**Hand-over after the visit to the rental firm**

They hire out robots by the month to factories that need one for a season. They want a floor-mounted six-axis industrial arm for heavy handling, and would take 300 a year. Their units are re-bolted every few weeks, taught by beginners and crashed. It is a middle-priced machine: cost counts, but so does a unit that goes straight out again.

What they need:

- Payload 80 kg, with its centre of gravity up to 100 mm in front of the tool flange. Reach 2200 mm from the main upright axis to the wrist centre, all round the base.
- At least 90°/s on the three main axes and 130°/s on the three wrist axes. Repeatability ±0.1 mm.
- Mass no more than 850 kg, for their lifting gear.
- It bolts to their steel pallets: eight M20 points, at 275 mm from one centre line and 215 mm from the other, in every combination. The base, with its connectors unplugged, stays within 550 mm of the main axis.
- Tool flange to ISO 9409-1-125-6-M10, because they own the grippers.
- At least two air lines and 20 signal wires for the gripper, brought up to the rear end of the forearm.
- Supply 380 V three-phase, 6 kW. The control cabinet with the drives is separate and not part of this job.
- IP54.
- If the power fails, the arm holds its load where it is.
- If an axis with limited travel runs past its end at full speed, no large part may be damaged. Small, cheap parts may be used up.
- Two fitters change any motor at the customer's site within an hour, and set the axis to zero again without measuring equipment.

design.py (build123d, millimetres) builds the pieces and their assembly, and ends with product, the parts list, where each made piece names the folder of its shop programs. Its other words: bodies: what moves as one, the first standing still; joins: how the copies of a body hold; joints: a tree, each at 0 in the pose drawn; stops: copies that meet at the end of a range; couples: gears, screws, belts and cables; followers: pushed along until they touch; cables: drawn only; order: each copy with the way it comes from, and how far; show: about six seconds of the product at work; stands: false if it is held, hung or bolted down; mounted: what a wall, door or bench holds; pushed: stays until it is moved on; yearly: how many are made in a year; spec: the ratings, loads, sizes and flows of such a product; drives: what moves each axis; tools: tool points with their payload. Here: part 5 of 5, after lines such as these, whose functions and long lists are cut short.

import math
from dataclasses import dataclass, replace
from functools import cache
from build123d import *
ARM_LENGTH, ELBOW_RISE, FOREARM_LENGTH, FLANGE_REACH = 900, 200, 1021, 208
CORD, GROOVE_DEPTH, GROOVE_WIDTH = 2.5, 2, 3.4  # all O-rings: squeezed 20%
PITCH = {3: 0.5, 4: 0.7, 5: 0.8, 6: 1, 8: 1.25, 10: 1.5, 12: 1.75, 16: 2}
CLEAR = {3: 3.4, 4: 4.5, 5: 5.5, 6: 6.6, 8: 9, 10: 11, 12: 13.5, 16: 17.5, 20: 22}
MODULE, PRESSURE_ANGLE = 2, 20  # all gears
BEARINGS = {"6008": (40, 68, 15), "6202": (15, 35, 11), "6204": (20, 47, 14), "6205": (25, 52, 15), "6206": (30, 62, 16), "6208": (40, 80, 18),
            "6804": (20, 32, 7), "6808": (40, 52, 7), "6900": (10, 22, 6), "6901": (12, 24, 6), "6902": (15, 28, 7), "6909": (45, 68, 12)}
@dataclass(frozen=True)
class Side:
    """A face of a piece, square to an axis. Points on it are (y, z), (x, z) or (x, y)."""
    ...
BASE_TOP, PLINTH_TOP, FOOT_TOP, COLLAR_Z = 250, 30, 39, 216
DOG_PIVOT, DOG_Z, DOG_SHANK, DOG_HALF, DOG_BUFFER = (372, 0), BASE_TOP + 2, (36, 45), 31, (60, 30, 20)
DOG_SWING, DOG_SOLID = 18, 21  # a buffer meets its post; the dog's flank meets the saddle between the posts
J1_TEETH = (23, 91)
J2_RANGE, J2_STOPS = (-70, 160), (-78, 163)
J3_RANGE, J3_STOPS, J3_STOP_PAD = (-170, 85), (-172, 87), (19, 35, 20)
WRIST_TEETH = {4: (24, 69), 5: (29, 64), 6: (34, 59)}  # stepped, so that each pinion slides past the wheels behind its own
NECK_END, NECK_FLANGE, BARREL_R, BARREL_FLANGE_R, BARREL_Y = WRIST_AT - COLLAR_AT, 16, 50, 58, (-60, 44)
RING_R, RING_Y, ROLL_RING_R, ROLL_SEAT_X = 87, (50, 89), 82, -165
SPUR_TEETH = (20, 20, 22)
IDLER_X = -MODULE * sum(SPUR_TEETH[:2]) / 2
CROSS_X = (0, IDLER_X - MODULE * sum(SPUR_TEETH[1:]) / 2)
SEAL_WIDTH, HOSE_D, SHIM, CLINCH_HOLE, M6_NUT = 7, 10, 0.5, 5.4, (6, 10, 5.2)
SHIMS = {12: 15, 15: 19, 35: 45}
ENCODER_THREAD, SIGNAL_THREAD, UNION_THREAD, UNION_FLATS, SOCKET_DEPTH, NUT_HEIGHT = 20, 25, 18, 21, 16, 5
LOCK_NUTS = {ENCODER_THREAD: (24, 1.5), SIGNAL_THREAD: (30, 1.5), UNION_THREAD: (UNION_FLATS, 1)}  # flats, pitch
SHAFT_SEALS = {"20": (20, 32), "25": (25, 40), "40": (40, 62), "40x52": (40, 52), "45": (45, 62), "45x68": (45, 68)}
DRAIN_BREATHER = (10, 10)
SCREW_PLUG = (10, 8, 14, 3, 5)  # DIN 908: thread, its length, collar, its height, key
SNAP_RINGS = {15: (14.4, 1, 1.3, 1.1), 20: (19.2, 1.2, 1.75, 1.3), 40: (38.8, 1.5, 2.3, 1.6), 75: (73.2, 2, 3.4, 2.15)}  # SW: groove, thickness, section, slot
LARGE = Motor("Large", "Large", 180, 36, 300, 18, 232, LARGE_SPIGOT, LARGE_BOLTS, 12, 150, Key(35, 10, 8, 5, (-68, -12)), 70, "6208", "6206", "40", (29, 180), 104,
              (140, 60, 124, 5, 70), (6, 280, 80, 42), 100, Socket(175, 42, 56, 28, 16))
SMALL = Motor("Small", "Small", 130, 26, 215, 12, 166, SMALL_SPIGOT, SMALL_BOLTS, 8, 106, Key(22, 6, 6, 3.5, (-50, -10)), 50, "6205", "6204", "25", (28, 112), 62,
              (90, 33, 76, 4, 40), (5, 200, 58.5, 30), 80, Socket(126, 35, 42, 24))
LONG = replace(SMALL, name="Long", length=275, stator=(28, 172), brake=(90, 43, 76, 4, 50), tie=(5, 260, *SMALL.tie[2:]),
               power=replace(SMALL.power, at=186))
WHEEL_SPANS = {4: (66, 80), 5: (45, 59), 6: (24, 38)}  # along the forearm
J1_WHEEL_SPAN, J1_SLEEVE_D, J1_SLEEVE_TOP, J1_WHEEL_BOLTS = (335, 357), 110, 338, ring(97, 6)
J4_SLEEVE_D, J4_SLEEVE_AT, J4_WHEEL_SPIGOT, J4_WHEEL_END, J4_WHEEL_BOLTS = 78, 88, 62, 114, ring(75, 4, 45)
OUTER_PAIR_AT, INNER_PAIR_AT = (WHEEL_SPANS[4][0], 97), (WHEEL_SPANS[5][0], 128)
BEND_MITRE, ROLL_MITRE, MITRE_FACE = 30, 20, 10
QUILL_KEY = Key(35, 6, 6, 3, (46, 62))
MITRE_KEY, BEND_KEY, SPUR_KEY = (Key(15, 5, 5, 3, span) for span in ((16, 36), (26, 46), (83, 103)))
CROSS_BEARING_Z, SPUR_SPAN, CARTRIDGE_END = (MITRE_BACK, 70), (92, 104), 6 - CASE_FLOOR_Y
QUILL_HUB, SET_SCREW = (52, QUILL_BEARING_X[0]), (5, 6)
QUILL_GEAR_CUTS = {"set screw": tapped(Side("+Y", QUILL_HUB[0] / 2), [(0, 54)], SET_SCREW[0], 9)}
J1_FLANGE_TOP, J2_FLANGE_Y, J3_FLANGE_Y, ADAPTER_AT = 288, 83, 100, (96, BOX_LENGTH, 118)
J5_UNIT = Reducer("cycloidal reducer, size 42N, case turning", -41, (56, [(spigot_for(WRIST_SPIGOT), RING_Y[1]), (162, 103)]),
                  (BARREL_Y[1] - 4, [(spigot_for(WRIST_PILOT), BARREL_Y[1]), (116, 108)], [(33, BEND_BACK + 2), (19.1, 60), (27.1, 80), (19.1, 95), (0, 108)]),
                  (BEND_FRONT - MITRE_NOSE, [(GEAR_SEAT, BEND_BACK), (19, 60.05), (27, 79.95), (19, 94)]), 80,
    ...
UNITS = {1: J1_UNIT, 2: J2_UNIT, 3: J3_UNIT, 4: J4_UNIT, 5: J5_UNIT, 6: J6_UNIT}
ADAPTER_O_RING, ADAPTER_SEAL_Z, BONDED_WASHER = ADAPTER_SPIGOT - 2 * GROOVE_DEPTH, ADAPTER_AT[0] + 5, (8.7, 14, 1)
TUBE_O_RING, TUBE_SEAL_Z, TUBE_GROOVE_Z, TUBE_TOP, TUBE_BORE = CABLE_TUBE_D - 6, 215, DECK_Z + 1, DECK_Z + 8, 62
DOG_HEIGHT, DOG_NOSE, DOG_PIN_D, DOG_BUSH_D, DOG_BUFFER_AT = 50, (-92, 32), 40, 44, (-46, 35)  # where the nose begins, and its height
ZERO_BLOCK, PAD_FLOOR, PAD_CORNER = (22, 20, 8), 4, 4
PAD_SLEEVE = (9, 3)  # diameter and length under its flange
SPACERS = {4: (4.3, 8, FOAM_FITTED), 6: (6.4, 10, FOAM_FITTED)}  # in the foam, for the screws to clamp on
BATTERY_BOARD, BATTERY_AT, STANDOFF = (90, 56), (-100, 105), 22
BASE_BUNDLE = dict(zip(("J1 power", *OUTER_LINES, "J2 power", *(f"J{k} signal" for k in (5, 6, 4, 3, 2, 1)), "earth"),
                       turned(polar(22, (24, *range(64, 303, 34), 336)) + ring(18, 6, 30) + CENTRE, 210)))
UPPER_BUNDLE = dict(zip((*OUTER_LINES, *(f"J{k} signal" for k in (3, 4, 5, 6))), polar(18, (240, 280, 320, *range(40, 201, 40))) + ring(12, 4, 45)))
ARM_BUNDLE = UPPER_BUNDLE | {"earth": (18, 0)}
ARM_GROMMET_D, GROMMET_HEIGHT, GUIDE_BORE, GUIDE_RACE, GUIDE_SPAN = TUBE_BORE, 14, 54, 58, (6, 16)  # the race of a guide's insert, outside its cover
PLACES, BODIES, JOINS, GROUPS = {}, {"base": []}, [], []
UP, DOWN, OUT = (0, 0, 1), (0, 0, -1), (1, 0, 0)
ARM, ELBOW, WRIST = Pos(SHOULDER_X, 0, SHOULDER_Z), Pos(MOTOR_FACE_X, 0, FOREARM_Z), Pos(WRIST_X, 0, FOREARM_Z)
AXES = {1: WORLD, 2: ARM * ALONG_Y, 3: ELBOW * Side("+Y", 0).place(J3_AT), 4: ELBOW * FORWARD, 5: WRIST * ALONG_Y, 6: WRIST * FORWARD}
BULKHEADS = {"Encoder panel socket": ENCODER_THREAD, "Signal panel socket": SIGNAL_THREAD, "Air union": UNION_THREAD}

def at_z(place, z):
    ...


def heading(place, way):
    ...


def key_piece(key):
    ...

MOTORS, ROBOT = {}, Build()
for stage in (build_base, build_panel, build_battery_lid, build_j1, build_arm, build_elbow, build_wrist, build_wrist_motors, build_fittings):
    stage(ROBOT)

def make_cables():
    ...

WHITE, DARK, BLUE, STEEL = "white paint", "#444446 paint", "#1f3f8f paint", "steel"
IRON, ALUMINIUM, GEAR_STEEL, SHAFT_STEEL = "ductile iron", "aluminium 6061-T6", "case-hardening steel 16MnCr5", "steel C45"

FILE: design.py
MADE = {
    (IRON, WHITE): ["Base", "Turret", "Lower arm", "Elbow housing"],
    ("aluminium A356", WHITE): ["Forearm", "Wrist body", "Wrist head"],
    (ALUMINIUM, WHITE): ["Roll adapter", "Bend cap", "Gear cover"],
    (ALUMINIUM, DARK): ["Large front shield", "Small front shield", "Large rear shield", "Small rear shield"],
    ("aluminium 6063-T6", DARK): ["Large motor frame", "Long motor frame", "Small motor frame"],
    (ALUMINIUM, "aluminium"): ["Clamp saddle", "Clamp bow", "Quill spacer", "Cable tube"],
    ("brass C360", "brass"): ["Magnet holder"],
    (ALUMINIUM, "#3c3c3e anodised"): ["Zero block"],
    ("PC-ABS V0", "#444446 plastic"): ["Large encoder cap", "Small encoder cap"],
    (GEAR_STEEL, STEEL): ["J1 pinion", "J1 wheel", "J4 pinion", "J5 pinion", "J6 pinion", "J4 wheel", "J5 wheel", "J6 wheel", "First cross gear", "Idler gear",
                          "Second cross gear"],
    (SHAFT_STEEL, STEEL): ["Large motor shaft", "Long motor shaft", "Small motor shaft", "Bearing cartridge", "Idler pin"],
    ("alloy steel 42CrMo4", STEEL): ["Quill", "Spindle", "Cross shaft", "Inner shaft"],
    (SHAFT_STEEL, "blackened steel"): ["Tool flange"],
    ("structural steel S355", WHITE): ["Striker"],
    ("alloy steel 42CrMo4", "blackened steel"): ["Dog pin"],
    ("structural steel S355", STEEL): ["Drive tube"],
    ("structural steel S355", BLUE): ["Stop dog"],
    ("mild steel S235", WHITE): ["J2 arm cover", "J3 arm cover", "Floor plate", "Connector plate", "Battery lid", "Base bracket", "Turret bracket",
                                 "Elbow bracket", "Arm hatch", "Arm bracket"],
    ("mild steel S235", "#77777a paint"): ["Elbow plate"],
    ("mild steel S235", BLUE): ["Clamp bracket"],
    ("rubber NBR", "black rubber"): ["Cover gasket", "J2 cover gasket", "J3 cover gasket", "Hatch gasket"],
    ("PA6", "#c9c9e0 plastic"): ["Stop pad", "Elbow stop pad"],
    ("foam", "black rubber"): ["Floor gasket", "Panel gasket", "Lid gasket", "Large cap gasket", "Small cap gasket"],
    ("FR4", "green"): ["Encoder board", "Battery board"],
}


def thread(d, pitch, start, end, male=True):
    return {"male": male, "d": d, "pitch": pitch, "from": [0, 0, start], "to": [0, 0, end]}


def bought(name, finish, grams, threads=(), **more):
    return {"bought": name, "finish": finish, "grams": grams, **({"threads": list(threads)} if threads else {}), **more}


def rubber(name, compound, grams):
    return bought(f"{name}, {compound}", "black rubber", grams, material="rubber " + compound)


def connector(name, rating, socket, leads=""):
    coupling, grams = (socket.d - 10, 1, socket.height / 2, socket.height / 2 + 7), round(socket.d ** 3 / 700)
    return {f"{name} socket": bought(f"keyed circular flange socket with its seal{leads}, {rating}", DARK, grams, [thread(*coupling)]),
            f"{name} plug": bought(f"keyed circular angle plug, {rating}", DARK, grams, [thread(*coupling, male=False)])}


def bought_pieces():
    pieces = {
        "Encoder magnet": {"bought": "MAGNET 6x3"},  # magnetised across its diameter
        "Standoff": {"bought": f"STANDOFF M3x{STANDOFF}"},
        "Clinch nut": {"bought": "CLINCH M4"},
        "Toothed washer": bought("toothed lock washer DIN 6798 A 6.4", "zinc steel", 0.3),
        "Nut M6": {"bought": "ISO4032 M6"},
        "Set screw": {"bought": "ISO4026 M{}x{}".format(*SET_SCREW)},
        "Earth lug": bought("ring cable lug DIN 46234 6-10, tinned copper", "nickel", 3),
        "End washer": bought("washer ISO 7093 M5", "zinc steel", 1.5),
        "Washer M8": {"bought": "ISO7089 M8"},
        "Dog buffer": bought("polyurethane block buffer {} x {} x {}, 90 Shore A, on a steel base".format(*DOG_BUFFER), "#1f3f8f plastic", 80, material="TPU"),
        "Bonded washer": bought("bonded sealing washer M8, steel and NBR", "zinc steel", 0.7),
        "Pad sleeve": bought(f"flanged steel compression limiter {CLEAR[6]} x {PAD_SLEEVE[0]} x {PAD_FLOOR}", STEEL, 1),
        "Dog bush": bought(f"wrapped plain bush {DOG_PIN_D} x {DOG_BUSH_D} x {DOG_HEIGHT}", "bronze", 95),
        "Sealing cap": rubber("bore sealing cap 22 x 3.5", "NBR", 1.5),
        "Gear room O-ring": rubber(f"O-ring 265 x {CORD}, laid in its groove", "NBR", 5),
        "Edge guard": rubber("edge guard strip for 2 to 3 mm sheet", "EPDM", 8),
        "Base grommet": rubber(f"slit multiple cable grommet, {len(BASE_BUNDLE)} ways, for a hole of {TUBE_BORE}", "NBR", 75),
        "Tube grommet": rubber(f"slit multiple cable plug, {len(BASE_BUNDLE)} ways, for a tube of {TUBE_BORE}", "NBR", 90),
        "Arm grommet": rubber(f"slit multiple cable grommet, {len(ARM_BUNDLE)} ways, for a hole of {ARM_GROMMET_D}", "NBR", 75),
        "Upper grommet": rubber(f"slit multiple cable grommet, {len(UPPER_BUNDLE)} ways, for a hole of {ARM_GROMMET_D}", "NBR", 75),
        **{piece: rubber(f"slit swivel cable entry with a PTFE race and a multiple cable insert, IP54, for a hole of {ARM_GROMMET_D}", "NBR", grams)
           for piece, grams in (("Cable guide", 40), ("J2 guide insert", 22), ("J3 guide insert", 22))},
        "Drain breather": bought("sintered drain and breather plug M10x1, IP55", "bronze", 4, [thread(10, 1, 0, -DRAIN_BREATHER[1])]),
        "Drain union": bought(f"push-in union M10x1 with its seal, for {HOSE_D} mm hose", "nickel", 16, [thread(10, 1, 0, -8)]),
        "Blanking plug": bought(f"blanking plug for a {HOSE_D} mm push-in union", "#1f3f8f plastic", 3),
        "Power panel socket": bought("rectangular panel socket, size 24B, with its seal and earth frame; "
                                     "modules of 6 x 70 A, 3 x 40 A, 9 x 16 A and 24 x 5 A, 500 V",
                                     "#55555a paint", 420),
        "Grease plug": bought("grease nipple M10x1 with cap", "#1f3f8f plastic", 14, [thread(10, 1, 0, -8)]),
        "Screw plug M10": bought("sealing plug with collar, M10x1, DIN 908", WHITE, 7, [thread(10, 1, 0, -SCREW_PLUG[1])]),
        **{piece: bought(name, finish, grams, [thread(BULKHEADS[piece], LOCK_NUTS[BULKHEADS[piece]][1], 0, -SOCKET_DEPTH)]) for piece, name, finish, grams in (
            ("Encoder panel socket", "keyed circular panel socket M20 with its seal, 17-way, 30 V 2 A", "#55555a paint", 50),
            ("Signal panel socket", "keyed circular panel socket M25 with its seal, 26-way, 30 V 2 A", "#55555a paint", 70),
            ("Air union", f"bulkhead push-in union M18 with its seal, for {HOSE_D} mm hose", "nickel", 42))},
        **{f"Lock nut M{size}": bought(f"lock nut M{size}x{pitch}", "nickel", round(0.042 * (0.87 * flats ** 2 - 0.79 * size ** 2)),
                                       [thread(size, pitch, 0, NUT_HEIGHT, False)])
           for size, (flats, pitch) in LOCK_NUTS.items()},
        **{f"Snap ring {size}": bought(f"snap ring SW {size}, spring steel", "blackened steel", round(0.025 * groove * thick * section, 1))
           for size, (groove, thick, section, _) in SNAP_RINGS.items()},
        **{f"Shim {bore}": bought(f"shim ring {bore} x {d} x {SHIM}", STEEL, round(0.003 * (d ** 2 - bore ** 2), 2)) for bore, d in SHIMS.items()},
        **{f"Spacer {size}": bought(f"spacer ring {bore} x {d} x {height}", "zinc steel", round(0.012 * (d ** 2 - bore ** 2), 1))
           for size, (bore, d, height) in SPACERS.items()},
        **{f"Shaft seal {size}": rubber(f"radial shaft seal {bore} x {outside} x {SEAL_WIDTH}", "FKM", round(0.0063 * (outside ** 2 - bore ** 2)))
           for size, (bore, outside) in SHAFT_SEALS.items()},
        "Roll mitre gear": bought(f"case-hardened, lapped mitre gear m{MODULE} z{ROLL_MITRE} bore 15", STEEL, 95),
        "Bend mitre gear": bought(f"case-hardened, lapped mitre gear m{MODULE} z{BEND_MITRE} bore 15", STEEL, 195),
        "Quill mitre gear": bought(f"case-hardened, lapped mitre gear m{MODULE} z{BEND_MITRE} bore 35, stepped, with blind keyway and set screw hole", STEEL, 370,
                                   QUILL_GEAR_CUTS["set screw"].threads()),
        **connector("Signal", "30 V 2 A", SMALL.signal, " and a lead to a PH plug"),
    }
    for motor, rating, grams in ((LARGE, "630 V 63 A", 16), (SMALL, "630 V 30 A", 10)):
        pieces |= connector(f"{motor.family} power", rating, motor.power)
        pieces[f"{motor.family} lead plug"] = bought(f"keyed crimp plug for the back of a flange socket, 8-way, {rating}", "black plastic", grams)
    for motor, rating, grams in ((LARGE, "6.6 kW 42 N m", (8400, 6000)), (LONG, "3 kW 14 N m", (5300, 1950)), (SMALL, "1.5 kW 7 N m", (3000, 950))):
        name = f"frameless servo motor {motor.bore} mm, 380 V {rating}, with thermistor"
        pieces |= {f"{motor.name} stator": bought(name, "copper", grams[0]), f"{motor.name} rotor": bought(name, STEEL, grams[1])}
    for motor, rating, grams in ((LARGE, "72 N m 24 V 35 W", (5600, 380)), (LONG, "24 N m 24 V 22 W", (1600, 120)), (SMALL, "16 N m 24 V 18 W", (1200, 120))):
        name = f"spring-applied holding brake {rating}"
        pieces |= {f"{motor.name} brake": bought(name, "blackened steel", grams[0]), f"{motor.name} brake disc": bought(name, STEEL, grams[1])}
    for motor in (LARGE, SMALL):
        pieces[f"{motor.family} wave washer"] = bought(f"bearing preload wave washer for {motor.rear}", "blackened steel", 3)
    for joint, unit in UNITS.items():
        for part, cuts, grams in zip(("case", "carrier", "input"), (unit.case_cuts, unit.carrier_cuts, unit.shaft_cuts), unit.grams):
            finish = {(1, "case"): "#b9b5ae paint", (4, "case"): WHITE, (6, "case"): WHITE}.get((joint, part), STEEL)
            pieces[f"J{joint} reducer {part}"] = bought(unit.name, finish, grams,
                                                        [t for holes in cuts.values() if holes.kind == "tap" for t in holes.threads()])
    for key in (LARGE.key, SMALL.key, QUILL_KEY, MITRE_KEY):
        pieces[key_piece(key)] = bought(key.name, STEEL, round(0.007 * key.width * key.height * (key.span[1] - key.span[0])))
    for piece in PLACES:
        for start, name in (("Screw M", "ISO4762 M{0}"), ("Button screw ", "ISO7380 {0}"), ("Earth bolt ", "ISO4017 {0}"),
                            ("Dowel ", "ISO2338 {0}"), ("O-ring ", f"ORING {{0}}x{CORD}")):
            if piece.startswith(start):
                pieces[piece] = {"bought": name.format(piece[len(start):].split()[0])}
        if piece.startswith("Patch"):  # the screws that turn, and those of the encoder caps, which threadlocker would crack
            size, length = map(int, piece.split(" M")[1].split("x"))
            kind = "button head screw ISO 7380" if "button" in piece else "socket cap screw ISO 4762"
            pieces[piece] = bought(f"{kind} M{size}x{length} with locking patch", "blackened steel", round(0.006 * size ** 2 * (length + 1.5 * size), 1),
                                   [thread(size, PITCH[size], 0, -length)])
    for size, (bore, outside, width) in BEARINGS.items():
        pieces |= {f"Bearing {size} {side} ring": bought(f"deep-groove ball bearing {size}-2RS C3", STEEL, round(0.0022 * (outside ** 2 - bore ** 2) * width))
                   for side in ("inner", "outer")}
    for groove in {ADAPTER_O_RING, *(unit.o_ring for unit in UNITS.values())}:  # the large rings on spigots hug their grooves
        pieces[f"O-ring {groove}"] = rubber(f"O-ring {round(0.984 * groove)} x {CORD}, stretched onto {groove}", "NBR", round(0.019 * groove, 1))
    for size, length, *_ in (LARGE.tie, LONG.tie, SMALL.tie):
        pieces[f"Tie bolt M{size}x{length}"] = bought(f"motor tie bolt M{size}x{length}, socket head, 8.8", "blackened steel",
                                                      round(0.0065 * size ** 2 * length), [thread(size, PITCH[size], 24 - length, -length)])
    return pieces


# ---------------------------------------------------------------- motion
def hinge(name, on, moves, place, way=UP, **more):
    return {"name": name, "type": "hinge", "on": on, "moves": moves, "at": place.position, "axis": heading(place, way), **more}


def shaft(body, on, place, way=UP):
    return hinge(body, on, body, place, way)


def geared(follows, drive, ratio, *between, **more):
    return {"follows": follows, "drive": drive, "ratio": ratio, "between": [name if name[-2] == "-" else name + "-1" for name in between], **more}


def reduced(joint, follows):
    return geared(follows, f"J{joint}", UNITS[joint].ratio, f"J{joint} reducer input", f"J{joint} reducer carrier", unit=True)


def plain(value):
    """Vectors as lists of rounded numbers."""
    if isinstance(value, dict):
        return {k: plain(v) for k, v in value.items()}
    if isinstance(value, (list, tuple, Vector)):
        return [plain(v) for v in value]
    return round(value, 5) + 0 if isinstance(value, float) else value


WRIST_RATIOS = {joint: wheel / pinion for joint, (pinion, wheel) in WRIST_TEETH.items()}
ACROSS = [WRIST * Side("-Y", 0).place((x, 0)) for x in (CROSS_X[0], IDLER_X, CROSS_X[1])]
# rated and peak N m, degrees a second, and the joint whose motion its motor shares
# The torques are the reducers', which each motor exceeds through its gearing at 85%; the mitre gears set the peak of J5 and J6.
DRIVES = {1: (3136, 7840, 127.5, None), 2: (4900, 12250, 127.5, None), 3: (1600, 4000, 104, None), 4: (490, 1225, 177, None), 5: (412, 820, 155, "J4"),
          6: (412, 820, 187, "J5")}

product = plain({
    "name": "Six-axis industrial robot, 80 kg, 2200 mm",
    "yearly": 300,
    "pieces": {**{name: {"folder": name.lower().replace(" ", "_"), "material": material, "finish": finish} for (material, finish), names in MADE.items()
                  for name in names}, **bought_pieces()},
    "bodies": BODIES,
    # Cap screws are of class 12.9 and go in with threadlocker. Stators and bonded outer rings take retaining compound, the frames' end joints liquid sealant.
    "joins": JOINS,
    "joints": [
        hinge("J1", "base", "turret", at_z(AXES[1], BASE_TOP), range=[-180, 180]),
        hinge("J2", "turret", "lower arm", at_z(AXES[2], J2_FLANGE_Y), DOWN, range=J2_RANGE),
        hinge("J3", "lower arm", "elbow", at_z(AXES[3], J3_FLANGE_Y), DOWN, range=J3_RANGE),
        hinge("J4", "elbow", "forearm", at_z(AXES[4], ADAPTER_AT[2]), range=[-360, 360]),
        hinge("J5", "forearm", "head", AXES[5], DOWN, range=[-110, 110]),
        hinge("J6", "head", "flange", at_z(AXES[6], -ROLL_SEAT_X), range=[-360, 360]),
        hinge("dog", "base", "stop dog", Pos(*DOG_PIVOT, DOG_Z), range=[-DOG_SWING, DOG_SWING]),
        *(shaft(f"J{joint} rotor", body, at, UP if joint < 4 else DOWN) for joint, (_, body, at, _) in MOTORS.items()),
        shaft("J1 centre", "turret", at_z(AXES[1], J1_SLEEVE_TOP)),
        shaft("J4 centre", "elbow", at_z(AXES[4], J4_SLEEVE_AT)),
        shaft("bend shaft", "elbow", at_z(AXES[4], WHEEL_SPANS[4][0])),
        shaft("roll shaft", "elbow", at_z(AXES[4], INNER_PAIR_AT[0])),
        shaft("J5 input", "head", at_z(AXES[5], BARREL_Y[1]), DOWN),
        *(shaft(body, "head", at_z(place, SPUR_SPAN[0])) for body, place in zip(("first cross", "idler", "second cross"), ACROSS)),
        shaft("J6 input", "head", at_z(AXES[6], -ROLL_SEAT_X)),
    ],
    "stops": [{"joint": "dog", "at": way * DOG_SWING, "between": [f"Dog buffer-{k}", "Base-1"]} for k, way in ((1, 1), (2, -1))],
    "followers": [{"joint": "dog", "between": ["Stop dog-1", "Striker-1"], "pushed": True}],

    "couples": [
        reduced(1, "J1 centre"), geared("J1 rotor", "J1 centre", -J1_TEETH[1] / J1_TEETH[0], "J1 pinion", "J1 wheel"),
        reduced(2, "J2 rotor"), reduced(3, "J3 rotor"),
        reduced(4, "J4 centre"), geared("J4 rotor", "J4 centre", -WRIST_RATIOS[4], "J4 pinion", "J4 wheel"),
        reduced(5, "J5 input"), geared("bend shaft", "J5 input", -1 - 1 / J5_UNIT.ratio, "Quill mitre gear", "Bend mitre gear"),
        geared("J5 rotor", "bend shaft", -WRIST_RATIOS[5], "J5 pinion", "J5 wheel"),
        reduced(6, "J6 input"), geared("second cross", "J6 input", -1, "Roll mitre gear-3", "Roll mitre gear-4"),
        geared("idler", "second cross", -SPUR_TEETH[2] / SPUR_TEETH[1], "Idler gear", "Second cross gear"),
        geared("first cross", "idler", -SPUR_TEETH[1] / SPUR_TEETH[0], "First cross gear", "Idler gear"),
        geared("roll shaft", "first cross", 1, "Roll mitre gear-1", "Roll mitre gear-2"),
        geared("J6 rotor", "roll shaft", -WRIST_RATIOS[6], "J6 pinion", "J6 wheel"),
    ],
    # The J6 motor turns with J4 as well as with J5
    "drives": [{"joint": f"J{joint}", "by": MOTORS[joint][3], "rated": rated, "peak": peak, "speed": speed, "brake": True, **({"with": other} if other else {})}
               for joint, (rated, peak, speed, other) in DRIVES.items()],
    "tools": [{"on": "Tool flange-1", "at": at_z(AXES[6], FLANGE_REACH).position, "payload_kg": 80}],
    # Rails, all from the control cabinet, which holds the six drivers, the contactors and the stop button that opens them:
    #   380 V three-phase from drivers 1 and 2, 21 A rated and 52 A peak: the power socket's 70 A modules, a 14 mm cable each (4 x 4 mm2), to J1 and J2
    #   380 V three-phase from driver 3, 10 A rated and 30 A peak: its 40 A module, a 12 mm cable (4 x 2.5 mm2, good for 12 A in the bundle), to J3
    #   380 V three-phase from drivers 4 to 6, 5 A rated and 15 A peak: its 16 A module, a 9 mm cable each (4 x 1 mm2, 6 A in the bundle), to J4 to J6
    #   24 V from each driver's brake output, 1.5 A (J1, J2) or 0.9 A: its 5 A module and two cores of each power cable; two more take the thermistor back
    #   earth: from the socket's frame a core of each power cable to its motor, and a lead to the stud in the plate, on to the base, and up to the lower arm
    #   5 V, 0.5 A, and an RS-485 pair for each encoder: encoder socket, fuse and clamp diode on the battery board, a 6 mm cable to each motor
    #   3.6 V from the battery board's cell through its fuse, 0.2 mA, in the same cables: keeps the turn counts while the cabinet is off;
    #     once a day, while it is on, an encoder loads the cell with 3 mA for 3 s, reads it, and warns if it is weak or missing
    #   24 V, 2 A, and signals for the user's tool: user socket, a 10 mm cable, the socket on the elbow plate; three 10 mm air hoses run beside it
    "cables": make_cables(),
    "order": [*GROUPS, *ROBOT.steps],
    "show": [
        {"move": {"J1": 40, "J2": 45, "J3": -5, "J5": 50}, "seconds": 1.3},
        {"move": {"J2": 20, "J3": -25, "J5": 95, "J6": 90}, "seconds": 0.8},
        {"move": {"J1": -90, "J2": -10, "J3": -20, "J4": 90, "J5": 40}, "seconds": 1.5},
        {"move": {"J2": 35, "J3": -35, "J4": 0, "J5": -60, "J6": -90}, "seconds": 1.2},
        {"move": {"J1": 0, "J2": 0, "J3": 0, "J5": 0, "J6": 0}, "seconds": 1.2},
    ],
    "stands": False,
    "mounted": ["Base-1"],
    "spec": {"grams": 720000, "volts": 380, "watts": 6000, "ip": 54, "mates": [["Tool flange-1", "PCD 125"]]},
})
